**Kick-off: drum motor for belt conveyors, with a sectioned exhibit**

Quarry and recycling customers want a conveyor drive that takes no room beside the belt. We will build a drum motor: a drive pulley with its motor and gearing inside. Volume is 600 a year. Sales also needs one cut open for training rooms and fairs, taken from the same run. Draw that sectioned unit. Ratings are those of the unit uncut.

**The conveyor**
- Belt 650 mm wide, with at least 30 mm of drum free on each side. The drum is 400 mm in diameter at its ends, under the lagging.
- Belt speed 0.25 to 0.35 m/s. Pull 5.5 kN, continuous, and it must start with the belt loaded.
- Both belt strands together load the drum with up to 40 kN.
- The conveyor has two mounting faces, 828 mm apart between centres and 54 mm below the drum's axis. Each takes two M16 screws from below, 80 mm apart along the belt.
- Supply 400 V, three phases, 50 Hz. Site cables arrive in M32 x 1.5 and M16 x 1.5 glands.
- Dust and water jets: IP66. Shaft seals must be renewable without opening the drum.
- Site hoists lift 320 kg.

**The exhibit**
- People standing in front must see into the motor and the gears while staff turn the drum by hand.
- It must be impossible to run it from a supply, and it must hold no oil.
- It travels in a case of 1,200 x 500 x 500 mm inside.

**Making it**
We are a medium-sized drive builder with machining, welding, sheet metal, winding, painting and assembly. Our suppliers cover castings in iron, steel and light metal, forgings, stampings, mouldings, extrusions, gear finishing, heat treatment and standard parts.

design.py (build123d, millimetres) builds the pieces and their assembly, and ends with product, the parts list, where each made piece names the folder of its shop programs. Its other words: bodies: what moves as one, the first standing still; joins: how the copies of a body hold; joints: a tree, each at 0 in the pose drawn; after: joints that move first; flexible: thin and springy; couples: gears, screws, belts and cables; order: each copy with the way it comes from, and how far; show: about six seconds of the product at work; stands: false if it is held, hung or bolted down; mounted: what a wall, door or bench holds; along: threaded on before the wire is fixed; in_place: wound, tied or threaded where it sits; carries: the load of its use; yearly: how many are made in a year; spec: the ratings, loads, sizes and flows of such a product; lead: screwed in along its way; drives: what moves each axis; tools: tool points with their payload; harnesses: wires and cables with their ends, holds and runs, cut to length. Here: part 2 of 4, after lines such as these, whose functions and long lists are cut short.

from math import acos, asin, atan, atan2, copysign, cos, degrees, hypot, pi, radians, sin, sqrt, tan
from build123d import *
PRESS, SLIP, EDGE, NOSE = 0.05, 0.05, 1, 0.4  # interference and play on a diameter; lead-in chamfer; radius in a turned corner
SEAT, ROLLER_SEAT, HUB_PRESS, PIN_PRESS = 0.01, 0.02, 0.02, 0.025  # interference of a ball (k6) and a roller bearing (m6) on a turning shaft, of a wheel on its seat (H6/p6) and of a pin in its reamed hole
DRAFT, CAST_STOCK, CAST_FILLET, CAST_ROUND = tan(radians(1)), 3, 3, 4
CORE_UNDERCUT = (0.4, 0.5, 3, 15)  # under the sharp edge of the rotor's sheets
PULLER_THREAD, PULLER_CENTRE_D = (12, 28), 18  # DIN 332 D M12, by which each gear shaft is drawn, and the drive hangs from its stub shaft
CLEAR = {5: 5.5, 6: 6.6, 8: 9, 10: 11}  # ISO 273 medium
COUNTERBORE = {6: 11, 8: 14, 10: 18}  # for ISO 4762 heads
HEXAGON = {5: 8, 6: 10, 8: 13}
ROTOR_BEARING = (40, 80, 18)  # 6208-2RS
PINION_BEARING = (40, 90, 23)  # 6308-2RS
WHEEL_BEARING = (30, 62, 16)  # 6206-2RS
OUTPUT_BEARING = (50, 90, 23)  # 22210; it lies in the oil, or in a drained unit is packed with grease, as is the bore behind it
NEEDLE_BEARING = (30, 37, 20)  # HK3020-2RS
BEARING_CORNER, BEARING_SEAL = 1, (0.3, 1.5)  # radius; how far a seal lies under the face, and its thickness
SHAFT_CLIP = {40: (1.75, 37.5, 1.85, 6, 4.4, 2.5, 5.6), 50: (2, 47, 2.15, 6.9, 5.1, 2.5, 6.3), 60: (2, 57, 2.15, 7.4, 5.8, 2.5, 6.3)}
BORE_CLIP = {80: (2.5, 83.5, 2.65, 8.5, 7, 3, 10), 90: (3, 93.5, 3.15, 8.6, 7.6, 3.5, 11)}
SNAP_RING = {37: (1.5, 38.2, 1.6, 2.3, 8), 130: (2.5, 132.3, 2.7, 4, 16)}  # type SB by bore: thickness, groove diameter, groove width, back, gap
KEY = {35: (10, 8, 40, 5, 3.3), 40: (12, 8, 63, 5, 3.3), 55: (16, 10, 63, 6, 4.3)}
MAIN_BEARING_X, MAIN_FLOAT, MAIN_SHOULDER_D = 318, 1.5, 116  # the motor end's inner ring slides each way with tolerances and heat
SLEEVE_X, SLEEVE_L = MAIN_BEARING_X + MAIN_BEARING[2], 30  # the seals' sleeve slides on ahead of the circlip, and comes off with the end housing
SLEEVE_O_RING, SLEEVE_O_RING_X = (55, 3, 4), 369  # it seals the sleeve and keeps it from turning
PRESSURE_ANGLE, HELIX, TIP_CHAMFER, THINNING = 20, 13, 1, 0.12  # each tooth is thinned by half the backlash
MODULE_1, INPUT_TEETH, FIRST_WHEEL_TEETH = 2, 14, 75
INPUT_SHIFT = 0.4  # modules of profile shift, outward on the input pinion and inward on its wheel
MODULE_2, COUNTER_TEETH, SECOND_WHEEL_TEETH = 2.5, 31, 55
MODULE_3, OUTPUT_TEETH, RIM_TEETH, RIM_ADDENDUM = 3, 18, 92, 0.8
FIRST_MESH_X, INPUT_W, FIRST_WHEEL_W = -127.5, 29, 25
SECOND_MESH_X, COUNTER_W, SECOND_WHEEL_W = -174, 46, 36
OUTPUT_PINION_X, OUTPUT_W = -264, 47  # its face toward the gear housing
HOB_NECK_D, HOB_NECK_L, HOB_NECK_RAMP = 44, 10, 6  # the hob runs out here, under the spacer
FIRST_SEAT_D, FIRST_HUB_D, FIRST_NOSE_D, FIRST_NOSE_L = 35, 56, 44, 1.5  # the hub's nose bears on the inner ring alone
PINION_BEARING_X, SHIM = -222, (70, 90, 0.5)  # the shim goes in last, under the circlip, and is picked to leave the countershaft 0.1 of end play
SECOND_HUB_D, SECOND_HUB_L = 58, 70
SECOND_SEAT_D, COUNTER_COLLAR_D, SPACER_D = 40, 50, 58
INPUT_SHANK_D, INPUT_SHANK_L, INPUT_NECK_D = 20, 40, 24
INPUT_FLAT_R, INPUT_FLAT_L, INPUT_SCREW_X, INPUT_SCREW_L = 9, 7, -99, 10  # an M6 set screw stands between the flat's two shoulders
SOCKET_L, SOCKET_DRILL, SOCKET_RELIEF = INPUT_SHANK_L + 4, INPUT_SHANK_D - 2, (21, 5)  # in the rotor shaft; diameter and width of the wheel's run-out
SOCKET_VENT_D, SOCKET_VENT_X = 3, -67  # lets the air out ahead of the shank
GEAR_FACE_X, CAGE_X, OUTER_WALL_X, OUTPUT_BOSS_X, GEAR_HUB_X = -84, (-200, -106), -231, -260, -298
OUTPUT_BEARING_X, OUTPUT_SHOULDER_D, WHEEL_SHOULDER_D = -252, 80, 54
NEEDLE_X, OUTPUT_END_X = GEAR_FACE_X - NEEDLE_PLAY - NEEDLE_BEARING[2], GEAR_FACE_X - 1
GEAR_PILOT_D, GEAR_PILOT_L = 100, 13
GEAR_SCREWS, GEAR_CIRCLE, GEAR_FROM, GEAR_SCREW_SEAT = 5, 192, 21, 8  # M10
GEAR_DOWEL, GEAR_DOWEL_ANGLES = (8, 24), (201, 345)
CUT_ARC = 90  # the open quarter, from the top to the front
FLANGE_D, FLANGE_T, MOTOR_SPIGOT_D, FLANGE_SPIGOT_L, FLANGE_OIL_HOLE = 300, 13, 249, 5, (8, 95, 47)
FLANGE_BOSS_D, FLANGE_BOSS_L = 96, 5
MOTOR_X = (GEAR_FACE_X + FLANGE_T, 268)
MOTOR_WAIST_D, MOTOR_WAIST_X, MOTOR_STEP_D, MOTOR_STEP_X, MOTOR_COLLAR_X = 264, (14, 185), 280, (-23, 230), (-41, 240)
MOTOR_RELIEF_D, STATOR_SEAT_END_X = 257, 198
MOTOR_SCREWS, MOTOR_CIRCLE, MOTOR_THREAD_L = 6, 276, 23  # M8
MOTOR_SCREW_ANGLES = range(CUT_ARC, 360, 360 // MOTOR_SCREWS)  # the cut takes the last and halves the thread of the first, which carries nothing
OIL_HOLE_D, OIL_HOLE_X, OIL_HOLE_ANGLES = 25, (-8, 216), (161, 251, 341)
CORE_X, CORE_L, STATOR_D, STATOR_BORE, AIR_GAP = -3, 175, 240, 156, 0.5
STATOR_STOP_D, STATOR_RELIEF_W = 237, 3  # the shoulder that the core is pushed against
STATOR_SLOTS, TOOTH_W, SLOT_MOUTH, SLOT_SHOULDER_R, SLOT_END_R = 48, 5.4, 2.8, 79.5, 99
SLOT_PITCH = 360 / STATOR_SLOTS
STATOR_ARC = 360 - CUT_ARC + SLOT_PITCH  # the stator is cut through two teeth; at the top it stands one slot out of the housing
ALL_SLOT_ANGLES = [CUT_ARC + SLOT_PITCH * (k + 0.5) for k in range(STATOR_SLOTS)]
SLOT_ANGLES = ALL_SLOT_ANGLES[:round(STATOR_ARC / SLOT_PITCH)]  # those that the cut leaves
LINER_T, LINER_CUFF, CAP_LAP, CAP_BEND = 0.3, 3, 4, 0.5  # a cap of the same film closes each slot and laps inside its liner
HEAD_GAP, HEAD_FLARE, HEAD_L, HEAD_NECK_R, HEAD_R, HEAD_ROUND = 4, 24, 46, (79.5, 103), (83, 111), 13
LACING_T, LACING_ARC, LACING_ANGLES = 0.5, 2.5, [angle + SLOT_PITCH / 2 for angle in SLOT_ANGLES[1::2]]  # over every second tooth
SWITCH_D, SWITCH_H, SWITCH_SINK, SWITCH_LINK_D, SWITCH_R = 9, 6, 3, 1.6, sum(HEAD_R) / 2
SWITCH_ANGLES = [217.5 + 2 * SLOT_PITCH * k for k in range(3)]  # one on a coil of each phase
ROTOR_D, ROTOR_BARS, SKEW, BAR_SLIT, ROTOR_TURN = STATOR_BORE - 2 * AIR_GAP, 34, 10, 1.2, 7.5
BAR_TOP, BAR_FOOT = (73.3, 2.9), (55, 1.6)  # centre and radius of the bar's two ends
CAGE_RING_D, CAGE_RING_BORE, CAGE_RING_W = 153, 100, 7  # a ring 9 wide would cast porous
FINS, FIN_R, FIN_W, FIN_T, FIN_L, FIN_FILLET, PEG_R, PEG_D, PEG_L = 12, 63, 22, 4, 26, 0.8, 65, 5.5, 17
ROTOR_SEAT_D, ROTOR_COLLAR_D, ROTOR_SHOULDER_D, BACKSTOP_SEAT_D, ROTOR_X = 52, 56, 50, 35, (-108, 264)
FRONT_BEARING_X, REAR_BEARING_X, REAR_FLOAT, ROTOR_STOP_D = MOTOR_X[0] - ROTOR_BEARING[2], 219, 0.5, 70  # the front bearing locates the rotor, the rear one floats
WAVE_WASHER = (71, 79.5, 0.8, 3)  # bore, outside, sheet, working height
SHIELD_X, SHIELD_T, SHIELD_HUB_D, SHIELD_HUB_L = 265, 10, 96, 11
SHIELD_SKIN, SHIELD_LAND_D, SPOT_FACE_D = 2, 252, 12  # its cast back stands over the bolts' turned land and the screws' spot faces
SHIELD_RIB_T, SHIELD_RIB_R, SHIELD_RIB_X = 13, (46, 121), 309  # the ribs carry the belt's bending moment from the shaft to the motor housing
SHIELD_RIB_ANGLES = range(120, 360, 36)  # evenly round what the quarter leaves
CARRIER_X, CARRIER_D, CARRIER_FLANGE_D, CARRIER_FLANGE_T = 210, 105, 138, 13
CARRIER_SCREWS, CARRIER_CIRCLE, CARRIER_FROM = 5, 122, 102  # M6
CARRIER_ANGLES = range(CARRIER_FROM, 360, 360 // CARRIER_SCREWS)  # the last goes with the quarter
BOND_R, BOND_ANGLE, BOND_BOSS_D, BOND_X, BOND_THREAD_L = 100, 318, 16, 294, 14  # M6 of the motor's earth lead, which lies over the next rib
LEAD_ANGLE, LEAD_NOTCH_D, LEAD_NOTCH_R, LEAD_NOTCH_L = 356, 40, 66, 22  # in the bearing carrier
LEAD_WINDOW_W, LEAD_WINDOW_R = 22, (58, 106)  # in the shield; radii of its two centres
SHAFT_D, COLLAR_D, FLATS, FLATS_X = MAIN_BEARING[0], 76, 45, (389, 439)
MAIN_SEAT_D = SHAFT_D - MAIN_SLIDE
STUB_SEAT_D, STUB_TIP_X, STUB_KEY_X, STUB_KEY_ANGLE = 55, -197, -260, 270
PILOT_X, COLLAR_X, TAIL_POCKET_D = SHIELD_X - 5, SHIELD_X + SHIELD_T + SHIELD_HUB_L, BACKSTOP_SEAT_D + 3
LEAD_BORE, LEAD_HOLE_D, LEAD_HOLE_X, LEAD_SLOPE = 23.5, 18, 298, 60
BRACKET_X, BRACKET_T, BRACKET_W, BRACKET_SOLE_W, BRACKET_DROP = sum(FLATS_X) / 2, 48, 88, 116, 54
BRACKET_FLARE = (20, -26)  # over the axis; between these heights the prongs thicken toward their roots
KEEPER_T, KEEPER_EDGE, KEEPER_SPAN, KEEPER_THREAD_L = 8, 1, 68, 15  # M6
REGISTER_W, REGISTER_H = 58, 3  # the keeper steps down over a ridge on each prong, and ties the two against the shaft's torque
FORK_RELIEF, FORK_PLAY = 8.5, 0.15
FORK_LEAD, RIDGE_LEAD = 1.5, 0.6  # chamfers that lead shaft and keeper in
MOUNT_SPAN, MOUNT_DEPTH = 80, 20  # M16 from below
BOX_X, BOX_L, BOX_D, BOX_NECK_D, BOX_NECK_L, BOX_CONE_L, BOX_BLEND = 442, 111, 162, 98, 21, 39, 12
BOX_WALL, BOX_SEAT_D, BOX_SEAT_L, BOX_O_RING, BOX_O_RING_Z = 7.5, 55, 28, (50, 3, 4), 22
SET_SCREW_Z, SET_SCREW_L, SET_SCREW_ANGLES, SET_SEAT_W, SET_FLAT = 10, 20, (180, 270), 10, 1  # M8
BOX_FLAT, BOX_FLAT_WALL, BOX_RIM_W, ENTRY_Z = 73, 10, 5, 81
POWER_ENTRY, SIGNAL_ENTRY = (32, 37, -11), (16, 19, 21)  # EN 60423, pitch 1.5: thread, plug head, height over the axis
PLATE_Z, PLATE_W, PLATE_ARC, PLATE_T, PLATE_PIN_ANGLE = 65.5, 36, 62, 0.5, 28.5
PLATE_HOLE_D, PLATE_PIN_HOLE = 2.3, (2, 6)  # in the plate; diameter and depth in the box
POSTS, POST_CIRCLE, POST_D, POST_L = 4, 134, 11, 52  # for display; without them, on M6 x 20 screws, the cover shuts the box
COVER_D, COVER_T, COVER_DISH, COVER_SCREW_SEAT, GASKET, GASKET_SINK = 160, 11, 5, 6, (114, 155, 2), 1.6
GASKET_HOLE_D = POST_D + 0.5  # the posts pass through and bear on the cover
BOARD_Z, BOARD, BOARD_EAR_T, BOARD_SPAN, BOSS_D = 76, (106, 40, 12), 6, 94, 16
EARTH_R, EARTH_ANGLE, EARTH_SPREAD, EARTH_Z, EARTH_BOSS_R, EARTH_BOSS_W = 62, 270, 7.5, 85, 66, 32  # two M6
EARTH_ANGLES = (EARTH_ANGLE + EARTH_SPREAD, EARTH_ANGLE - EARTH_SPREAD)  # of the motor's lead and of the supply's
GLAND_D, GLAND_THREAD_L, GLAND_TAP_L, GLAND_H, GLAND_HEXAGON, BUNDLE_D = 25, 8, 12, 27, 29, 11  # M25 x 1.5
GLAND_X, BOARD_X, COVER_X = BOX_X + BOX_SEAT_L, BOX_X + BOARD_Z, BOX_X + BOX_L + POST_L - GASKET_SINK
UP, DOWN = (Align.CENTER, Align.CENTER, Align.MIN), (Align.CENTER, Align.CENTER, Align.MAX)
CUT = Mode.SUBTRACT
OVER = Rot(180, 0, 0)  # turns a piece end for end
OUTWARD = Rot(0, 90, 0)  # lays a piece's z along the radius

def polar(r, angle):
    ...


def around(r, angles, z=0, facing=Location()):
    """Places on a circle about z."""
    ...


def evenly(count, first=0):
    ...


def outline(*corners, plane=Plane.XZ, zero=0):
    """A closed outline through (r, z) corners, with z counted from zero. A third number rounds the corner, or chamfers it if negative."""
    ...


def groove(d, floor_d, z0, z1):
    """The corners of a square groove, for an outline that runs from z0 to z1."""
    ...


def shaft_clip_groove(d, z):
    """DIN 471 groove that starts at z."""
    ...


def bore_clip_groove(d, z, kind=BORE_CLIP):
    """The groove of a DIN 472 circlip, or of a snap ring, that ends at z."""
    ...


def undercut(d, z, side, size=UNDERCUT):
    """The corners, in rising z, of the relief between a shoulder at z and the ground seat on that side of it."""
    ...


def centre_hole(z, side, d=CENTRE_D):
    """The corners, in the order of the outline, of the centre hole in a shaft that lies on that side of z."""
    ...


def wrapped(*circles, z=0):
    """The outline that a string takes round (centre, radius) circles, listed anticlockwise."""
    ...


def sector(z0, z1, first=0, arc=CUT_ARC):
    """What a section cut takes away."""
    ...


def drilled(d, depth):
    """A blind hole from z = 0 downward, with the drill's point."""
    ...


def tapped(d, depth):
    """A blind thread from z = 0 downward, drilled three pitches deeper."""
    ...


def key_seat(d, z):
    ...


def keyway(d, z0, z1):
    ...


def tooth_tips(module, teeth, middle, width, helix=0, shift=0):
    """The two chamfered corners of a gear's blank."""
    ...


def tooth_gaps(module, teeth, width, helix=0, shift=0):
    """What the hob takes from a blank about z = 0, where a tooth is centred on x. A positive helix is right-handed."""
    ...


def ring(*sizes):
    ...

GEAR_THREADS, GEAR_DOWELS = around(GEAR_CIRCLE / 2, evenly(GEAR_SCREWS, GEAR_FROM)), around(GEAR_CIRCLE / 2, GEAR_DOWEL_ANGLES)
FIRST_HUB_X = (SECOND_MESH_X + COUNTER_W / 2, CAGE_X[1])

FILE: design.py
def first_wheel_section():
    (start, end), bore_r, hub_r = FIRST_HUB_X, FIRST_SEAT_D / 2, FIRST_HUB_D / 2
    return outline((bore_r, start, -EDGE), (hub_r, start, -EDGE), (hub_r, FIRST_MESH_X - FIRST_WHEEL_W / 2, 2),
                   *tooth_tips(MODULE_1, FIRST_WHEEL_TEETH, FIRST_MESH_X, FIRST_WHEEL_W, HELIX, -INPUT_SHIFT),
                   (hub_r, FIRST_MESH_X + FIRST_WHEEL_W / 2, 2), (hub_r, end - FIRST_NOSE_L, -EDGE), (FIRST_NOSE_D / 2, end - FIRST_NOSE_L, NOSE), (FIRST_NOSE_D / 2, end),
                   (bore_r, end, -0.5), zero=FIRST_MESH_X)


def make_first_wheel():
    slot = keyway(FIRST_SEAT_D, *(x - FIRST_MESH_X for x in FIRST_HUB_X))
    with BuildPart() as wheel:
        revolve(first_wheel_section(), Axis.Z)
        add(slot, mode=CUT)
        add(tooth_gaps(MODULE_1, FIRST_WHEEL_TEETH, FIRST_WHEEL_W, HELIX, -INPUT_SHIFT), mode=CUT)
    return wheel.part


def countershaft_section():
    big, seat, small = PINION_BEARING[0] + SEAT, FIRST_SEAT_D + HUB_PRESS, WHEEL_BEARING[0] + SEAT
    collar, step, end = PINION_BEARING_X + PINION_BEARING[2], FIRST_HUB_X[1] - 0.5, CAGE_X[1] + WHEEL_BEARING[2]  # the bearing meets the wheel, not the step
    return outline(*centre_hole(PINION_BEARING_X, 1, PULLER_CENTRE_D), (big / 2, PINION_BEARING_X, -EDGE), *undercut(big, collar, -1), (COUNTER_COLLAR_D / 2, collar),
                   (COUNTER_COLLAR_D / 2, SECOND_MESH_X - COUNTER_W / 2, 1), *tooth_tips(MODULE_2, COUNTER_TEETH, SECOND_MESH_X, COUNTER_W, HELIX),
                   *undercut(seat, FIRST_HUB_X[0], 1), (seat / 2, step, -0.5), *undercut(small, step, 1), (small / 2, end, -EDGE), *centre_hole(end, -1), zero=SECOND_MESH_X)


def make_countershaft():
    seat, thread = key_seat(FIRST_SEAT_D, sum(FIRST_HUB_X) / 2 - SECOND_MESH_X), tapped(*PULLER_THREAD)
    with BuildPart() as shaft:
        revolve(countershaft_section(), Axis.Z)
        add([seat, Pos(0, 0, PINION_BEARING_X - SECOND_MESH_X) * OVER * thread], mode=CUT)
        add(tooth_gaps(MODULE_2, COUNTER_TEETH, COUNTER_W, HELIX), mode=CUT)
    return shaft.part


SECOND_HUB_X = (SECOND_MESH_X - SECOND_WHEEL_W / 2, SECOND_MESH_X - SECOND_WHEEL_W / 2 + SECOND_HUB_L)


def second_wheel_section():
    (start, end), bore_r, hub_r = SECOND_HUB_X, SECOND_SEAT_D / 2, SECOND_HUB_D / 2
    return outline((bore_r, start, -EDGE), *tooth_tips(MODULE_2, SECOND_WHEEL_TEETH, SECOND_MESH_X, SECOND_WHEEL_W, HELIX),
                   (hub_r, start + SECOND_WHEEL_W, 2), (hub_r, end, -EDGE), (bore_r, end, -0.5), zero=SECOND_MESH_X)


def make_second_wheel():
    slot = keyway(SECOND_SEAT_D, *(x - SECOND_MESH_X for x in SECOND_HUB_X))
    with BuildPart() as wheel:
        revolve(second_wheel_section(), Axis.Z)
        add(slot, mode=CUT)
        add(tooth_gaps(MODULE_2, SECOND_WHEEL_TEETH, SECOND_WHEEL_W, -HELIX), mode=CUT)
    return wheel.part


OUTPUT_MESH_X = OUTPUT_PINION_X - OUTPUT_W / 2


def output_shaft_section():
    d, seat, neck_end = OUTPUT_BEARING[0] + ROLLER_SEAT, SECOND_SEAT_D + HUB_PRESS, OUTPUT_PINION_X + HOB_NECK_L
    (shoulder, clip), end = SECOND_HUB_X, OUTPUT_END_X
    return outline(*centre_hole(OUTPUT_PINION_X - OUTPUT_W, 1, PULLER_CENTRE_D), *tooth_tips(MODULE_3, OUTPUT_TEETH, OUTPUT_MESH_X, OUTPUT_W),
                   (HOB_NECK_D / 2, OUTPUT_PINION_X, 1), (HOB_NECK_D / 2, neck_end - HOB_NECK_RAMP, 2), (d / 2, neck_end),
                   *shaft_clip_groove(d, OUTPUT_BEARING_X + OUTPUT_BEARING[2]), (d / 2, shoulder, -EDGE),
                   *undercut(seat, shoulder, 1), *shaft_clip_groove(seat, clip), (seat / 2, clip + 6),
                   (NEEDLE_BEARING[0] / 2, NEEDLE_X - 3), (NEEDLE_BEARING[0] / 2, end, -EDGE), *centre_hole(end, -1), zero=OUTPUT_MESH_X)


def make_output_shaft():
    seat, thread = key_seat(SECOND_SEAT_D, sum(SECOND_HUB_X) / 2 - OUTPUT_MESH_X), tapped(*PULLER_THREAD)
    with BuildPart() as shaft:
        revolve(output_shaft_section(), Axis.Z)
        add([seat, Pos(0, 0, -OUTPUT_W / 2) * OVER * thread], mode=CUT)
        add(tooth_gaps(MODULE_3, OUTPUT_TEETH, OUTPUT_W), mode=CUT)
    return shaft.part


SPACER = (OUTPUT_BEARING[0] + 2 * SLIP, SPACER_D, OUTPUT_BEARING_X - OUTPUT_PINION_X, 0.3)


def make_pinion_spacer():
    return ring(*SPACER)


# ================================================================ fixed shafts and brackets
def o_ring_groove(d, size, z):
    return groove(d, size[0], z - size[2] / 2, z + size[2] / 2)


def main_seat(play=0):
    """The collar of a fixed shaft, and the seat of bearing and sleeve with its grooves, running outward. The free bearing has play each way."""
    return ((COLLAR_D / 2, MAIN_BEARING_X - play, -EDGE), *undercut(MAIN_SEAT_D, MAIN_BEARING_X - play, 1),
            *o_ring_groove(MAIN_SEAT_D, SLEEVE_O_RING, SLEEVE_O_RING_X), *shaft_clip_groove(MAIN_SEAT_D, SLEEVE_X + SLEEVE_L + play))


def shaft_flats():
    with BuildPart() as flats:
        with Locations(*around((FLATS + SHAFT_D) / 2, (90, 270), FLATS_X[0] - MAIN_BEARING_X)):
            Box(SHAFT_D, SHAFT_D, FLATS_X[1] - FLATS_X[0], align=UP)
    return flats.part


def stub_shaft_section():
    d, tip = STUB_SEAT_D + PRESS, -STUB_TIP_X
    return outline(*centre_hole(tip, 1), (d / 2 - EDGE, tip), (d / 2, tip + 3), *undercut(d, -GEAR_HUB_X, -1), (COLLAR_D / 2, -GEAR_HUB_X, -EDGE), *main_seat(),
                   (MAIN_SEAT_D / 2, FLATS_X[1], -2), *centre_hole(FLATS_X[1], -1, PULLER_CENTRE_D), zero=MAIN_BEARING_X)


def make_stub_shaft():
    """z runs outward from the bearing's shoulder."""
    flats, seat = shaft_flats(), key_seat(STUB_SEAT_D, -STUB_KEY_X - MAIN_BEARING_X).rotate(Axis.Z, -STUB_KEY_ANGLE)
    thread = Pos(0, 0, FLATS_X[1] - MAIN_BEARING_X) * tapped(*PULLER_THREAD)
    with BuildPart() as shaft:
        revolve(stub_shaft_section(), Axis.Z)
        add([flats, seat, thread], mode=CUT)
    return shaft.part


KEEPER_SEAT, RIDGE_TOP = SHAFT_D / 2 - REGISTER_H, SHAFT_D / 2 - 0.2  # the keeper bears under its bolts, not on the ridges
MOUNT_HOLES = around(MOUNT_SPAN / 2, (90, 270), -BRACKET_DROP, OVER)
KEEPER_THREADS = around(KEEPER_SPAN / 2, (90, 270), KEEPER_SEAT)


def bracket_casting(stock=0):
    """It stands on its sole, about the shaft's axis, x. The mould parts in its middle; stock is on top and sole."""
    side = [(BRACKET_W / 2, RIDGE_TOP + stock), (BRACKET_W / 2, BRACKET_FLARE[0], 30), (BRACKET_SOLE_W / 2, BRACKET_FLARE[1], 30), (BRACKET_SOLE_W / 2, -BRACKET_DROP - stock)]
    with BuildPart() as casting:
        extrude(outline(*side, *[(-c[0], *c[1:]) for c in side[::-1]], plane=Plane.YZ), BRACKET_T / 2, both=True, taper=1)
    return casting.part


def fork():
    """The shaft's flats and its round underside, with the cutter's reliefs between them."""
    half = (FLATS + FORK_PLAY) / 2
    corner = -sqrt(SHAFT_D**2 / 4 - half**2)
    with BuildSketch(Plane.YZ) as sketch:
        Circle(SHAFT_D / 2)
        Rectangle(2 * half - 2, SHAFT_D, mode=Mode.INTERSECT)
        with Locations((0, corner - FORK_RELIEF)):
            RectangleRounded(2 * half, 2 * SHAFT_D, FORK_RELIEF, align=(Align.CENTER, Align.MIN))
    return sketch.sketch


def make_bracket():
    casting, keeper_thread, mount_thread = bracket_casting(CAST_STOCK), tapped(6, KEEPER_THREAD_L), tapped(16, MOUNT_DEPTH)
    with BuildPart() as bracket:
        add(casting)
        with Locations((0, 0, -BRACKET_DROP)):
            Box(2 * BRACKET_T, 2 * BRACKET_SOLE_W, BRACKET_DROP + RIDGE_TOP, align=UP, mode=Mode.INTERSECT)
        with Locations(*around(REGISTER_W / 2, (90, 270), KEEPER_SEAT)):
            Box(BRACKET_W, 2 * BRACKET_T, REGISTER_H, align=(Align.MIN, Align.CENTER, Align.MIN), mode=CUT)
        extrude(fork(), BRACKET_T / 2, both=True, mode=CUT)
        with BuildSketch(Plane.YZ):
            for width, lead in ((FLATS + FORK_PLAY, FORK_LEAD), (REGISTER_W, RIDGE_LEAD)):
                with Locations((-width / 2, RIDGE_TOP), (width / 2, RIDGE_TOP)):
                    RegularPolygon(lead, 4)
        extrude(amount=BRACKET_T / 2, both=True, mode=CUT)
        for hole, places in ((keeper_thread, KEEPER_THREADS), (mount_thread, MOUNT_HOLES)):
            with Locations(*places):
                add(hole, mode=CUT)
    return bracket.part


def make_keeper_plate():
    with BuildPart() as plate:
        with BuildSketch():
            Rectangle(BRACKET_T, BRACKET_W)
            with GridLocations(0, KEEPER_SPAN, 1, 2):
                Circle(CLEAR[6] / 2, mode=CUT)
        extrude(amount=REGISTER_H + KEEPER_T)
        chamfer(plate.faces().sort_by(Axis.Z)[-1].outer_wire().edges(), KEEPER_EDGE)
        Box(BRACKET_T, REGISTER_W + SLIP, REGISTER_H, align=UP, mode=CUT)
    return plate.part


# ================================================================ motor
FLANGE_TOP = FLANGE_T + FLANGE_SPIGOT_L
MOTOR_HOLE_ANGLES = evenly(MOTOR_SCREWS, CUT_ARC)


def motor_flange_section():
    pilot_r, spigot_r, seat_r = (GEAR_PILOT_D - SLIP) / 2, (MOTOR_SPIGOT_D - SLIP) / 2, ROTOR_BEARING[1] / 2
    return outline((seat_r, -GEAR_PILOT_L, -EDGE), *bore_clip_groove(2 * seat_r, FRONT_BEARING_X - GEAR_FACE_X), (seat_r, FLANGE_T, NOSE), (ROTOR_STOP_D / 2, FLANGE_T),
                   (ROTOR_STOP_D / 2, FLANGE_TOP + FLANGE_BOSS_L), (FLANGE_BOSS_D / 2, FLANGE_TOP + FLANGE_BOSS_L, -EDGE), (FLANGE_BOSS_D / 2, FLANGE_TOP, 2),
                   (spigot_r, FLANGE_TOP, -EDGE), (spigot_r, FLANGE_T, NOSE), (FLANGE_D / 2, FLANGE_T, -0.5), (FLANGE_D / 2, 0, -EDGE), (pilot_r, 0, NOSE), (pilot_r, -GEAR_PILOT_L, -EDGE))


def make_motor_flange():
    """z = 0 is the face on the gear housing."""
    with BuildPart() as flange:
        revolve(motor_flange_section(), Axis.Z)
        with Locations((0, 0, FLANGE_TOP)), Locations(*GEAR_THREADS):
            CounterBoreHole(CLEAR[10] / 2, COUNTERBORE[10] / 2, FLANGE_TOP - GEAR_SCREW_SEAT)
        with Locations(*GEAR_DOWELS):
            Hole(GEAR_DOWEL[0] / 2)
        with Locations(*around(MOTOR_CIRCLE / 2, MOTOR_HOLE_ANGLES)):
            Hole(CLEAR[8] / 2)
        with Locations(polar(*FLANGE_OIL_HOLE[1:])):  # oil to the countershaft's bearing
            Hole(FLANGE_OIL_HOLE[0] / 2)
    return flange.part


MOTOR_L = MOTOR_X[1] - MOTOR_X[0]
MOTOR_THREADS = around(MOTOR_CIRCLE / 2, MOTOR_HOLE_ANGLES, 0, OVER), around(MOTOR_CIRCLE / 2, MOTOR_HOLE_ANGLES, MOTOR_L)
OIL_HOLES = [place for x in OIL_HOLE_X for place in around(MOTOR_STEP_D / 2, OIL_HOLE_ANGLES, x - MOTOR_X[0], OUTWARD)]


def motor_housing_section(stock=0):
    """With stock on its rims and seats, and twice as much on its ends for their draft, the section of the casting."""
    front, rear, (collar_0, collar_1), edge = MOTOR_X[0] - 2 * stock, MOTOR_X[1] + 2 * stock, MOTOR_COLLAR_X, -0.5
    flange_r, step_r, waist_r, relief_r = (d / 2 for d in (FLANGE_D, MOTOR_STEP_D, MOTOR_WAIST_D, MOTOR_RELIEF_D))
    spigot_r, stop_r, rim_r, stop = MOTOR_SPIGOT_D / 2 - stock, STATOR_STOP_D / 2 - stock, flange_r + stock, CORE_X + CORE_L
    seat_r = stop_r if stock else STATOR_D / 2
    shoulder = [] if stock else [(stop_r, stop), *groove(STATOR_D, STATOR_D + EDGE, stop, stop - STATOR_RELIEF_W)[1:]]
    return outline((rim_r, front, edge), (rim_r, collar_0 - stock * (MOTOR_STEP_X[0] - collar_0) / (flange_r - step_r)), (step_r, MOTOR_STEP_X[0], 6), (step_r, MOTOR_WAIST_X[0] - 6, 3), (waist_r, MOTOR_WAIST_X[0], 3),
                   (waist_r, MOTOR_WAIST_X[1], 3), (step_r, MOTOR_WAIST_X[1] + 6, 3), (step_r, MOTOR_STEP_X[1], 3), (rim_r, collar_1 + stock), (rim_r, rear, edge),
                   (spigot_r, rear, edge), (spigot_r, collar_1 + stock), (relief_r, collar_1 - 4, 3), (relief_r, STATOR_SEAT_END_X + 4, 3), (stop_r, STATOR_SEAT_END_X - stock / 2), *shoulder,
                   (seat_r, CORE_X + 2 + stock / 2), (relief_r, CORE_X - 2, 3), (relief_r, collar_0 + 4, 3), (spigot_r, collar_0 - stock), (spigot_r, front, edge), zero=MOTOR_X[0])


def make_motor_housing():
    """z = 0 is the face on the motor flange."""
    thread, quarter = tapped(8, MOTOR_THREAD_L), sector(0, MOTOR_L)
    with BuildPart() as housing:
        revolve(motor_housing_section(), Axis.Z)
        with Locations(*MOTOR_THREADS[0], *MOTOR_THREADS[1]):
            add(thread, mode=CUT)
        with Locations(*OIL_HOLES):  # oil reaches the winding heads and drains again
            Cylinder(OIL_HOLE_D / 2, MOTOR_STEP_D - STATOR_BORE, mode=CUT)
        add(quarter, mode=CUT)
    return housing.part


def slot_half_width(r, inset=0):
    return r * tan(radians(SLOT_PITCH / 2)) - (TOOTH_W / 2 + inset) / cos(radians(SLOT_PITCH / 2))


def slot(start, inset=0):
    """A round-bottomed stator slot between parallel teeth, along x from the radius start."""
    end_r = SLOT_END_R * sin(radians(SLOT_PITCH / 2)) - TOOTH_W / 2 - inset
    x, y, _ = Vector(SLOT_END_R, 0) + polar(end_r, 90 + SLOT_PITCH / 2)
    with BuildSketch() as sketch:
        with BuildLine():
            Polyline((x, y), (start, slot_half_width(start, inset)), (start, -slot_half_width(start, inset)), (x, -y))
            ThreePointArc((x, -y), (SLOT_END_R + end_r, 0), (x, y))
        make_face()
    return sketch.sketch


def make_stator_core(stock=0):
    """With stock to be ground from its back and its bore."""
    room, quarter = slot(SLOT_SHOULDER_R), sector(0, CORE_L, CUT_ARC + STATOR_ARC, 360 - STATOR_ARC)
    with BuildPart() as core:
        with BuildSketch():
            Circle((STATOR_D - SLIP) / 2 + stock)
            Circle(STATOR_BORE / 2 - stock, mode=CUT)
            with Locations(*around(0, ALL_SLOT_ANGLES)):
                add(room, mode=CUT)
            with Locations(*around(SLOT_SHOULDER_R, ALL_SLOT_ANGLES)):
                Rectangle(TOOTH_W, SLOT_MOUTH, mode=CUT)
        extrude(amount=CORE_L)
        add(quarter, mode=CUT)
    return core.part


def make_slot_liner():
    with BuildPart() as liner:
        extrude(slot(SLOT_SHOULDER_R), CORE_L + 2 * LINER_CUFF, dir=(0, 0, 1))
        extrude(slot(SLOT_SHOULDER_R - 1, LINER_T), CORE_L + 2 * LINER_CUFF, dir=(0, 0, 1), mode=CUT)
    return liner.part


def capped(film=0):
    """A lined slot with the cap's two bends, outside the cap or within a film of this thickness."""
    room = slot(SLOT_SHOULDER_R + film, LINER_T + film)
    with BuildSketch() as sketch:
        add(room)
        fillet(sketch.vertices().group_by(Axis.X)[0], CAP_BEND + LINER_T - film)
    return sketch.sketch


def make_slot_cap():
    with BuildPart() as cap:
        extrude(capped(), CORE_L + 2 * LINER_CUFF, dir=(0, 0, 1))
        extrude(coil_side(), CORE_L + 2 * LINER_CUFF, dir=(0, 0, 1), mode=CUT)
    return cap.part


def coil_side():
    """What liner and cap leave of a slot."""
    rooms = capped(LINER_T), slot(SLOT_SHOULDER_R + CAP_LAP, LINER_T)
    with BuildSketch() as sketch:
        add(rooms)
    return sketch.sketch


def head_section():
    """A winding head, with z = 0 on the core's face."""
    return outline((HEAD_NECK_R[0], HEAD_GAP), (HEAD_NECK_R[1], HEAD_GAP), (HEAD_R[1], HEAD_FLARE, HEAD_ROUND), (HEAD_R[1], HEAD_L, HEAD_ROUND), (HEAD_R[0], HEAD_L, HEAD_ROUND))


def make_stator_winding():
    """Eight poles and three phases in one layer, two slots to a pole and phase; both heads are sawn through at the open quarter."""
    section = head_section().rotate(Axis.Z, CUT_ARC)
    with BuildPart() as side:
        extrude(Pos(0, 0, -HEAD_GAP) * coil_side(), CORE_L + 2 * HEAD_GAP, dir=(0, 0, 1))
    with BuildPart() as winding:
        revolve(section.mirror(Plane.XY), Axis.Z, STATOR_ARC)
        with Locations(*around(0, SLOT_ANGLES)):
            add(side.part)
        revolve(Pos(0, 0, CORE_L) * section, Axis.Z, STATOR_ARC)
        with Locations(*around(SWITCH_R, SWITCH_ANGLES, CORE_L + HEAD_L - SWITCH_SINK)):  # beds of the thermal switches
            Cylinder(SWITCH_D / 2, SWITCH_H, align=UP, mode=CUT)
    return winding.part


def make_lacing():
    """A turn of tape round a winding head."""
    inside = head_section()
    outside = offset(inside, LACING_T)
    with BuildPart() as tape:
        revolve(outside.rotate(Axis.Z, -LACING_ARC / 2), Axis.Z, LACING_ARC)
        revolve(inside.rotate(Axis.Z, -LACING_ARC), Axis.Z, 2 * LACING_ARC, mode=CUT)
    return tape.part


def rotor_bar():
    """One skewed slot of the rotor, open to the air gap by a slit."""
    drop = wrapped(((BAR_FOOT[0], 0), BAR_FOOT[1]), ((BAR_TOP[0], 0), BAR_TOP[1]))
    with BuildSketch() as section:
        add(drop)
        with Locations((ROTOR_D / 2, 0)):
            Rectangle(ROTOR_D - 2 * BAR_TOP[0], BAR_SLIT)
    return Solid.extrude_linear_with_rotation(section.face(), (0, 0, 0), (0, 0, CORE_L), SKEW)


def make_rotor_core(stock=0):
    """With stock to be ground from its outside and its bore."""
    bar = rotor_bar()
    with BuildPart() as core:
        Cylinder(ROTOR_D / 2 + stock, CORE_L, align=UP)
        Hole(ROTOR_SEAT_D / 2 - stock)
        with PolarLocations(0, ROTOR_BARS):
            add(bar, mode=CUT)
    return core.part


def cage_end():
    """A short-circuit ring with its fins and balancing pegs."""
    with BuildPart() as end:
        revolve(outline((CAGE_RING_BORE / 2, 0), (CAGE_RING_D / 2, 0), (CAGE_RING_D / 2 - 0.5, CAGE_RING_W, 1), (CAGE_RING_BORE / 2 + 0.5, CAGE_RING_W, 0.5)), Axis.Z)
        with BuildSketch(Plane.XY.offset(CAGE_RING_W)):
            with PolarLocations(FIN_R, FINS):
                RectangleRounded(FIN_W, FIN_T, 1.5)
            with PolarLocations(PEG_R, FINS, 180 / FINS):
                Circle(PEG_D / 2)
        fins, pegs = [f for f in end.pending_faces if len(f.edges()) > 1], [f for f in end.pending_faces if len(f.edges()) == 1]
        extrude(fins, FIN_L, taper=1.5)
        extrude(pegs, PEG_L, taper=2)
        face = end.faces().filter_by(Plane.XY).sort_by(Axis.Z)[1]
        fillet([edge for wire in face.inner_wires().sort_by(SortBy.LENGTH)[:-1] for edge in wire.edges()], FIN_FILLET)
    return end.part


def make_rotor_cage():
    skewed, end = rotor_bar(), cage_end()
    with BuildPart() as bar:
        add(skewed)
        Cylinder(ROTOR_D / 2, CORE_L, rotation=(0, 0, 180), align=UP, mode=Mode.INTERSECT)
    with BuildPart() as cage:
        add(OVER * end)
        with PolarLocations(0, ROTOR_BARS):
            add(bar.part)
        add(Pos(0, 0, CORE_L) * end)
    return cage.part


def rotor_shaft_section():
    (nose, tail), d, seat_d = ROTOR_X, ROTOR_BEARING[0] + SEAT, ROTOR_SEAT_D + PRESS
    front, rear, socket_r, floor = FRONT_BEARING_X + ROTOR_BEARING[2], REAR_BEARING_X + ROTOR_BEARING[2], INPUT_SHANK_D / 2, nose + SOCKET_L
    return outline((0, floor + 0.3 * SOCKET_DRILL), (SOCKET_DRILL / 2, floor), *groove(INPUT_SHANK_D, SOCKET_RELIEF[0], floor, floor - SOCKET_RELIEF[1])[1:],
                   (socket_r, nose, -EDGE), (d / 2, nose, -EDGE),
                   *shaft_clip_groove(d, FRONT_BEARING_X - SHAFT_CLIP[ROTOR_BEARING[0]][2]), *undercut(d, front, -1),
                   (ROTOR_SHOULDER_D / 2, front), (ROTOR_SHOULDER_D / 2, front + 6), (ROTOR_COLLAR_D / 2, front + 9), (ROTOR_COLLAR_D / 2, CORE_X), *undercut(seat_d, CORE_X, 1, CORE_UNDERCUT),
                   (seat_d / 2, CORE_X + CORE_L), (ROTOR_SHOULDER_D / 2, CORE_X + CORE_L + 4), (ROTOR_SHOULDER_D / 2, REAR_BEARING_X, -EDGE), *undercut(d, REAR_BEARING_X, 1),
                   *shaft_clip_groove(d, rear), (d / 2, rear + 6, -EDGE), (BACKSTOP_SEAT_D / 2, rear + 6, 0.8), (BACKSTOP_SEAT_D / 2, tail, -EDGE), *centre_hole(tail, -1), zero=CORE_X)


def make_rotor_shaft():
    """z = 0 is the collar that the core is pushed against."""
    with BuildPart() as shaft:
        revolve(rotor_shaft_section(), Axis.Z)
        with Locations(Pos(0, 0, INPUT_SCREW_X - CORE_X) * OUTWARD):
            Cylinder(6 / 2, ROTOR_BEARING[0], align=UP, mode=CUT)
        with Locations(Pos(0, 0, SOCKET_VENT_X - CORE_X) * OUTWARD):
            Cylinder(SOCKET_VENT_D / 2, ROTOR_SHOULDER_D, align=UP, mode=CUT)
    return shaft.part


def bearing_carrier_section():
    floor, flange, seat_r = REAR_BEARING_X + ROTOR_BEARING[2] + WAVE_WASHER[3], SHIELD_X - CARRIER_FLANGE_T, ROTOR_BEARING[1] / 2
    return outline((ROTOR_STOP_D / 2, SHIELD_X, -0.5), (CARRIER_FLANGE_D / 2, SHIELD_X, -0.5), (CARRIER_FLANGE_D / 2, flange, -EDGE), (CARRIER_D / 2, flange, 3), (CARRIER_D / 2, CARRIER_X, -6),
                   (seat_r, CARRIER_X, -EDGE), *bore_clip_groove(2 * seat_r, REAR_BEARING_X - REAR_FLOAT), (seat_r, floor), (ROTOR_STOP_D / 2, floor), zero=SHIELD_X)


def make_bearing_carrier():
    """z = 0 is the face on the rear shield."""
    quarter = sector(CARRIER_X - SHIELD_X, 0)
    with BuildPart() as carrier:
        revolve(bearing_carrier_section(), Axis.Z)
        with Locations(*around(CARRIER_CIRCLE / 2, CARRIER_ANGLES)):
            Hole(6 / 2)
        with Locations(polar(LEAD_NOTCH_R, LEAD_ANGLE)):
            Cylinder(LEAD_NOTCH_D / 2, LEAD_NOTCH_L, align=DOWN, mode=CUT)
        add(quarter, mode=CUT)
    return carrier.part


SHIELD_LAND_X = SHIELD_X + SHIELD_T
SHIELD_BACK_X = SHIELD_LAND_X + SHIELD_SKIN
SHIELD_HUB = (SHIELD_HUB_D / 2, SHIELD_BACK_X), (COLLAR_D / 2 + 0.6, COLLAR_X)  # as cast
LEAD_JUNCTION_X = LEAD_HOLE_X + COLLAR_D / 2 / tan(radians(LEAD_SLOPE))
LEAD_BORE_L = round(GLAND_X - LEAD_JUNCTION_X + LEAD_HOLE_D / 2)
LEAD_HOLE = Rot(0, 0, LEAD_ANGLE) * Pos(0, 0, LEAD_JUNCTION_X - MAIN_BEARING_X) * Rot(0, 180 - LEAD_SLOPE, 0)
SET_SEATS = around(BOX_SEAT_D / 2 - SET_FLAT, SET_SCREW_ANGLES, BOX_X + SET_SCREW_Z - MAIN_BEARING_X, OUTWARD)
SHIELD_HOLES, CARRIER_HOLES = (around(d / 2, angles, SHIELD_LAND_X - MAIN_BEARING_X) for d, angles in ((MOTOR_CIRCLE, MOTOR_SCREW_ANGLES), (CARRIER_CIRCLE, CARRIER_ANGLES)))
BOND_THREAD = Pos(*polar(BOND_R, BOND_ANGLE), BOND_X - MAIN_BEARING_X)


def rear_shield_section():
    pilot_r, spigot_r, seat_d = (ROTOR_STOP_D - SLIP) / 2, (MOTOR_SPIGOT_D - SLIP) / 2, BOX_SEAT_D - SLIP
    return outline((0, COLLAR_X), (TAIL_POCKET_D / 2, COLLAR_X), (TAIL_POCKET_D / 2, PILOT_X), (pilot_r, PILOT_X, -0.5), (pilot_r, SHIELD_X, NOSE), (spigot_r, SHIELD_X, -0.5), (spigot_r, MOTOR_X[1], NOSE),
                   (FLANGE_D / 2, MOTOR_X[1], -0.5), (FLANGE_D / 2, SHIELD_LAND_X), (SHIELD_LAND_D / 2, SHIELD_LAND_X), (SHIELD_LAND_D / 2, SHIELD_BACK_X), *SHIELD_HUB, *main_seat(MAIN_FLOAT),
                   (MAIN_SEAT_D / 2, BOX_X, -0.5), (seat_d / 2, BOX_X, NOSE), *o_ring_groove(seat_d, BOX_O_RING, BOX_X + BOX_O_RING_Z), (seat_d / 2, GLAND_X, -EDGE), (0, GLAND_X), zero=MAIN_BEARING_X)


def ribbed_shield(section, stock=0):
    """A rear shield of this section, with its ribs and the earth screw's boss."""
    (crest_r, toe_r), back, crest = SHIELD_RIB_R, SHIELD_BACK_X - MAIN_BEARING_X, SHIELD_RIB_X - MAIN_BEARING_X
    with BuildPart() as rib:
        with BuildSketch(Plane.XY.offset(back - 1)):
            SlotOverall(2 * toe_r, SHIELD_RIB_T)
        extrude(amount=crest - back + 1, taper=1.5)
        extrude(outline((COLLAR_D / 2 - 5, back - 1), (COLLAR_D / 2 - 5, crest), (crest_r, crest, 20), (toe_r, back + 2 * CAST_ROUND), (toe_r, back - 1)), SHIELD_RIB_T, both=True, mode=Mode.INTERSECT)
    with BuildPart() as shield:
        revolve(section.rotate(Axis.Z, CUT_ARC / 2), Axis.Z)
        with Locations(BOND_THREAD * Pos(0, 0, stock)):
            Cone(BOND_BOSS_D / 2 + 1, BOND_BOSS_D / 2 - stock / (BOND_X - SHIELD_LAND_X), BOND_X - SHIELD_LAND_X + stock, align=DOWN)
        fillet(shield.edges(Select.NEW), CAST_FILLET)
        with Locations(*around(0, SHIELD_RIB_ANGLES)):
            add(rib.part)
        fillet(shield.edges(Select.NEW), CAST_FILLET)
    return shield.part

def make_rear_shield():
    """One casting with the hollow shaft; z runs outward from the main bearing's shoulder."""
    zero, thread = MAIN_BEARING_X, tapped(6, BOND_THREAD_L)
    casting, flats, quarter, bore = ribbed_shield(rear_shield_section()), shaft_flats(), sector(PILOT_X - zero, COLLAR_X - zero), drilled(LEAD_BORE, LEAD_BORE_L)
    with BuildPart() as shield:
        add(casting)
        with Locations((0, 0, GLAND_X - zero)):
            add(bore, mode=CUT)
            Cylinder(GLAND_D / 2, GLAND_TAP_L, align=DOWN, mode=CUT)
        with Locations(*SET_SEATS):
            Box(SET_SEAT_W, BOX_SEAT_D, 2 * SET_FLAT, align=UP, mode=CUT)
        with Locations(*SHIELD_HOLES):
            Hole(CLEAR[8] / 2)
        with Locations(*CARRIER_HOLES):
            Hole(CLEAR[6] / 2)
            Cylinder(SPOT_FACE_D / 2, SHIELD_HUB_L, align=UP, mode=CUT)
        with Locations(BOND_THREAD):
            add(thread, mode=CUT)
        with BuildSketch(Plane.XY.offset(PILOT_X - zero)):
            with Locations(*around(sum(LEAD_WINDOW_R) / 2, [LEAD_ANGLE])):
                SlotCenterToCenter(LEAD_WINDOW_R[1] - LEAD_WINDOW_R[0], LEAD_WINDOW_W)
        extrude(amount=COLLAR_X - PILOT_X, mode=CUT)
        with Locations(LEAD_HOLE):
            Cylinder(LEAD_HOLE_D / 2, COLLAR_D, align=UP, mode=CUT)
        add([flats, quarter], mode=CUT)
    return shield.part


# ================================================================ terminal box
def box_radius(z):
    return BOX_D / 2 - (BOX_L - z) * DRAFT


def entry_place(entry, out=0):
    """On the box's flat, with z pointing out of it."""
    return Pos(entry[2], BOX_FLAT + out, ENTRY_Z) * Rot(-90, 0, 0)


PLATE_PINS = around(box_radius(PLATE_Z + PLATE_W / 2) + PLATE_T, (-PLATE_PIN_ANGLE, PLATE_PIN_ANGLE), PLATE_Z + PLATE_W / 2, OUTWARD)
POST_ANGLES = evenly(POSTS, 180 / POSTS)


POST_BOSSES, BOARD_BOSSES = (POST_CIRCLE / 2, POST_ANGLES, BOX_L), (BOARD_SPAN / 2, evenly(2), BOARD_Z)  # radius, angles, top
BOX_BOSSES = (*POST_BOSSES, BOSS_D), (*BOARD_BOSSES, BOSS_D), (EARTH_BOSS_R, [EARTH_ANGLE], EARTH_Z, EARTH_BOSS_W)
BOX_THREADS = (around(*POST_BOSSES), 6, 16), (around(*BOARD_BOSSES), 5, 12), (around(EARTH_R, EARTH_ANGLES, EARTH_Z), 6, 13)  # places, thread, its depth
SET_THREADS = around(BOX_NECK_D / 2, SET_SCREW_ANGLES, SET_SCREW_Z, OUTWARD)


def box_room(stock=0):
    """The cored inside of the box, with stock on its bosses."""
    floor, rim, wall_r = BOX_CONE_L + 5, BOX_L + stock, BOX_D / 2 - BOX_WALL
    with BuildPart() as room:
        revolve(outline((0, 0), (wall_r - 2 * DRAFT * BOX_L, 0), (wall_r + 2 * DRAFT * stock, rim), (0, rim)).rotate(Axis.Z, 90), Axis.Z)
        with BuildSketch(Plane.XY.offset(rim)):  # the wall behind the flat
            with Locations((0, BOX_FLAT - BOX_FLAT_WALL)):
                Rectangle(BOX_D, BOX_D, align=(Align.CENTER, Align.MIN))
        extrude(amount=-rim, taper=-1.5, mode=CUT)
        for r, angles, top, width in BOX_BOSSES:
            with BuildSketch(Plane.XY.offset(top + stock)):  # each is tied to the wall
                with Locations(*around(r + BOX_D / 4, angles)):
                    SlotCenterToCenter(BOX_D / 2, width)
            extrude(amount=-rim, taper=-1.5, mode=CUT)
        split(bisect_by=Plane.XY.offset(BOX_SEAT_L - 1))
        fillet([edge for edge in room.edges() if abs((edge % 0.5).Z) > 0.9 and hypot((edge @ 0.5).X, (edge @ 0.5).Y) > wall_r - 3], CAST_FILLET)
        revolve(outline((0, BOX_SEAT_L), (BOX_NECK_D / 2 - 5, BOX_SEAT_L, 4), (wall_r, floor + 1), (BOX_D, floor + 1), (BOX_D, 0), (0, 0)), Axis.Z, mode=CUT)
        fillet(room.edges(Select.NEW), 2)
    return room.part


def terminal_box_section(stock=0):
    neck_r, bore_r = BOX_NECK_D / 2, BOX_SEAT_D / 2
    bore = [(0, BOX_L + stock), (0, -stock)] if stock else [(bore_r, BOX_L), (bore_r, 3), (bore_r + 1, 0)]
    rim = (BOX_D / 2 + stock * DRAFT, BOX_L + stock) if stock else (BOX_D / 2, BOX_L, -EDGE)
    return outline((neck_r - stock * DRAFT, -stock, -EDGE), (neck_r + 0.5, BOX_NECK_L, BOX_BLEND), (box_radius(BOX_CONE_L), BOX_CONE_L, 4), rim, *bore)


def make_terminal_box():
    room, pin_hole, threads = box_room(), drilled(*PLATE_PIN_HOLE), [(tapped(d, depth), places) for places, d, depth in BOX_THREADS]
    with BuildPart() as box:
        revolve(terminal_box_section(), Axis.Z)
        add(room, mode=CUT)
        with Locations((0, BOX_FLAT, 0)):
            Box(BOX_D, BOX_D, BOX_L - BOX_RIM_W, align=(Align.CENTER, Align.MIN, Align.MIN), mode=CUT)
        for entry in (POWER_ENTRY, SIGNAL_ENTRY):
            with Locations(entry_place(entry)):
                Cylinder(entry[0] / 2, 2 * BOX_FLAT_WALL, align=DOWN, mode=CUT)
        with Locations(*SET_THREADS):
            Cylinder(8 / 2, BOX_NECK_D, mode=CUT)
        for thread, places in threads:
            with Locations(*places):
                add(thread, mode=CUT)
        with Locations(*PLATE_PINS):
            add(pin_hole, mode=CUT)
    return box.part


COVER_HOLES, COVER_HOLLOW = around(POST_CIRCLE / 2, POST_ANGLES, COVER_T), ((GASKET[0] / 2 - 2, COVER_DISH, 3), (0, COVER_DISH))


def terminal_cover_section():
    seat_r = GASKET[1] / 2 + 0.25
    return outline((0, COVER_T), (COVER_D / 2, COVER_T, 2), (COVER_D / 2, 0, -0.5), (seat_r, 0), (seat_r, GASKET_SINK, NOSE), (GASKET[0] / 2, GASKET_SINK), *COVER_HOLLOW)


def make_terminal_cover():
    with BuildPart() as cover:
        revolve(terminal_cover_section(), Axis.Z)
        with Locations(*COVER_HOLES):
            CounterBoreHole(CLEAR[6] / 2, COUNTERBORE[6] / 2, COVER_T - COVER_SCREW_SEAT)
    return cover.part


def make_cover_gasket():
    with BuildPart() as gasket:
        with BuildSketch():
            Circle(GASKET[1] / 2)
            Circle(GASKET[0] / 2, mode=CUT)
            with Locations(*around(POST_CIRCLE / 2, POST_ANGLES)):
                Circle(GASKET_HOLE_D / 2, mode=CUT)
        extrude(amount=GASKET[2])
    return gasket.part


POST = (CLEAR[6], POST_D, POST_L, 0.3)


def make_cover_post():
    return ring(*POST)


def make_rating_plate():
    low, high = box_radius(PLATE_Z), box_radius(PLATE_Z + PLATE_W)
    with BuildPart() as plate:
        revolve(outline((low, 0), (low + PLATE_T, 0), (high + PLATE_T, PLATE_W), (high, PLATE_W)).rotate(Axis.Z, -PLATE_ARC / 2), Axis.Z, PLATE_ARC)
        with Locations(*[Pos(0, 0, -PLATE_Z) * place for place in PLATE_PINS]):
            Hole(PLATE_HOLE_D / 2)
    return plate.part


# ================================================================ bought parts
def hexagon(across, height, both=False):
    """A hexagon on z = 0 with its top corners, or both, turned off."""
    r, edge = across / sqrt(3) + 0.01, across * 0.075
    with BuildPart() as head:
        with BuildSketch():
            RegularPolygon(across / 2, 6, major_radius=False)
        extrude(amount=height)
        revolve(outline((0, 0), (r, 0, -edge) if both else (r, 0), (r, height, -edge), (0, height)), Axis.Z, mode=Mode.INTERSECT)
    return head.part


def shank(d, length):
    return outline((0, 0), (d / 2, 0), (d / 2, -length, -0.6), (0, -length))


def make_cap_screw(d, length):
    head, socket = {5: (8.5, 4), 6: (10, 5), 8: (13, 6), 10: (16, 8)}[d]
    with BuildPart() as screw:
        revolve(shank(d, length), Axis.Z)
        revolve(outline((0, 0), (head / 2, 0), (head / 2, d, -0.09 * d), (0, d)), Axis.Z)
        with BuildSketch(Plane.XY.offset(d)):
            RegularPolygon(socket / 2, 6, major_radius=False)
        extrude(amount=-0.55 * d, mode=CUT)
    return screw.part


def make_hex_bolt(d, length):
    head = hexagon(HEXAGON[d], {6: 4, 8: 5.3}[d])
    with BuildPart() as bolt:
        revolve(shank(d, length), Axis.Z)
        add(head)
    return bolt.part


def make_nut(d, height):
    body = hexagon(HEXAGON[d], height, both=True)
    with BuildPart() as nut:
        add(body)
        Hole(d / 2)
    return nut.part


def make_set_screw(d, length):
    with BuildPart() as screw:
        revolve(shank(d, length), Axis.Z)
        with BuildSketch():
            RegularPolygon(d / 4, 6, major_radius=False)
        extrude(amount=-0.78 * d, mode=CUT)
    return screw.part


def make_dowel(d, length):
    with BuildPart() as pin:
        Cylinder(d / 2, length, align=UP)
        chamfer(pin.edges().filter_by(GeomType.CIRCLE), 0.1 * d)
    return pin.part


def make_key(d):
    width, height, length, *_ = KEY[d]
    with BuildPart() as key:
        with BuildSketch():
            SlotOverall(length, width)
        extrude(amount=height)
        chamfer(key.edges().filter_by(Plane.XY), 0.5)
    return key.part


def make_shaft_clip(d):
    thick, groove_d, _, lug, back, hole, gap = SHAFT_CLIP[d]
    inner, across = groove_d / 2, gap / 2 + hole
    down = sqrt((inner + lug - hole) ** 2 - across**2)
    with BuildPart() as clip:
        with BuildSketch():
            with Locations((0, 0.2 * back)):
                Circle(inner + 0.8 * back)
            with Locations((-across, -0.6 * inner), (across, -0.6 * inner)):
                Rectangle(2 * hole, inner + lug, align=(Align.CENTER, Align.MAX))
            Circle(inner + lug, mode=Mode.INTERSECT)
            Circle(inner, mode=CUT)
            Rectangle(gap, inner + 2 * lug, align=(Align.CENTER, Align.MAX), mode=CUT)
            with Locations((-across, -down), (across, -down)):
                Circle(hole / 2, mode=CUT)
        extrude(amount=thick)
    return clip.part


def make_bore_clip(d):
    thick, groove_d, _, lug, back, hole, gap = BORE_CLIP[d]
    outer, across = groove_d / 2, gap / 2 + hole
    reach = outer - lug + hole
    turn = asin(across / reach)
    with BuildPart() as clip:
        with BuildSketch():
            Circle(outer + back)
            with Locations((0, -0.2 * back)):
                Circle(outer - 0.8 * back, mode=CUT)
            with Locations(Rot(0, 0, degrees(turn)) * Pos(-gap / 4, -outer)):
                Rectangle(2 * hole + gap / 2, 2 * lug)
            mirror(about=Plane.YZ)
            Circle(outer, mode=Mode.INTERSECT)
            Rectangle(gap, 2 * outer, align=(Align.CENTER, Align.MAX), mode=CUT)
            with Locations(*[(side * across, -reach * cos(turn)) for side in (-1, 1)]):
                Circle(hole / 2, mode=CUT)
        extrude(amount=thick)
    return clip.part


def make_snap_ring(d):
    thick, groove_d, _, back, gap = SNAP_RING[d]
    with BuildPart() as clip:
        with BuildSketch():
            Circle(groove_d / 2)
            Circle(groove_d / 2 - back, mode=CUT)
            Rectangle(gap, groove_d, align=(Align.CENTER, Align.MAX), mode=CUT)
        extrude(amount=thick)
    return clip.part


def lands(bore, outside):
    """The diameters between which a ball bearing's balls and seals lie."""
    return bore + 0.32 * (outside - bore), bore + 0.68 * (outside - bore)


def make_inner_ring(bore, outside, width):
    """A ball bearing's inner ring with the room of its balls, cage and grease."""
    (low, high), side = lands(bore, outside), sum(BEARING_SEAL) + SLIP
    with BuildPart() as piece:
        revolve(outline((bore / 2, 0, BEARING_CORNER), (low / 2, 0), *groove(low, high - 2 * SLIP, side, width - side), (low / 2, width), (bore / 2, width, BEARING_CORNER)), Axis.Z)
    return piece.part


def make_outer_ring(bore, outside, width):
    """A ball bearing's outer ring with its two seals."""
    (low, high), face, back = lands(bore, outside), BEARING_SEAL[0], sum(BEARING_SEAL)
    with BuildPart() as piece:
        revolve(outline((outside / 2, 0, BEARING_CORNER), (outside / 2, width, BEARING_CORNER), (high / 2, width),
                        *groove(high, low + 2 * SLIP, width - face, width - back), *groove(high, low + 2 * SLIP, back, face), (high / 2, 0)), Axis.Z)
    return piece.part


ROLLER_D, ROLLERS, ROLLER_R = 9.6, 18, sum(OUTPUT_BEARING[:2]) / 4
RACE_R = hypot(ROLLER_R + ROLLER_D / 2, 0.44 * OUTPUT_BEARING[2])
NEEDLE_D, NEEDLES, CUP_WALL, CUP_LIP = 2.5, 31, 1, 3  # each lip of the cup is drawn in one with the seal behind it


def make_roller_outer_ring():
    _, outside, width = OUTPUT_BEARING
    with BuildPart() as piece:
        Cylinder(outside / 2, width, align=UP)
        chamfer(piece.edges().filter_by(GeomType.CIRCLE), 1.1)
        with Locations((0, 0, width / 2)):
            Sphere(RACE_R + 0.1, mode=CUT)
            Torus(outside / 2, 0.04 * width, mode=CUT)
    return piece.part


def make_roller_inner_ring():
    bore, _, width = OUTPUT_BEARING
    with BuildPart() as piece:
        with Locations((0, 0, 0.27 * width), (0, 0, 0.73 * width)), PolarLocations(ROLLER_R, ROLLERS):
            Cylinder(ROLLER_D / 2, 0.36 * width)
        with Locations((0, 0, width / 2)):
            Cylinder(ROLLER_R + 0.15 * ROLLER_D, 0.14 * width)
            Sphere(RACE_R, mode=Mode.INTERSECT)
        Cylinder(ROLLER_R - 0.4 * ROLLER_D, width, align=UP)
        Hole(bore / 2)
    return piece.part
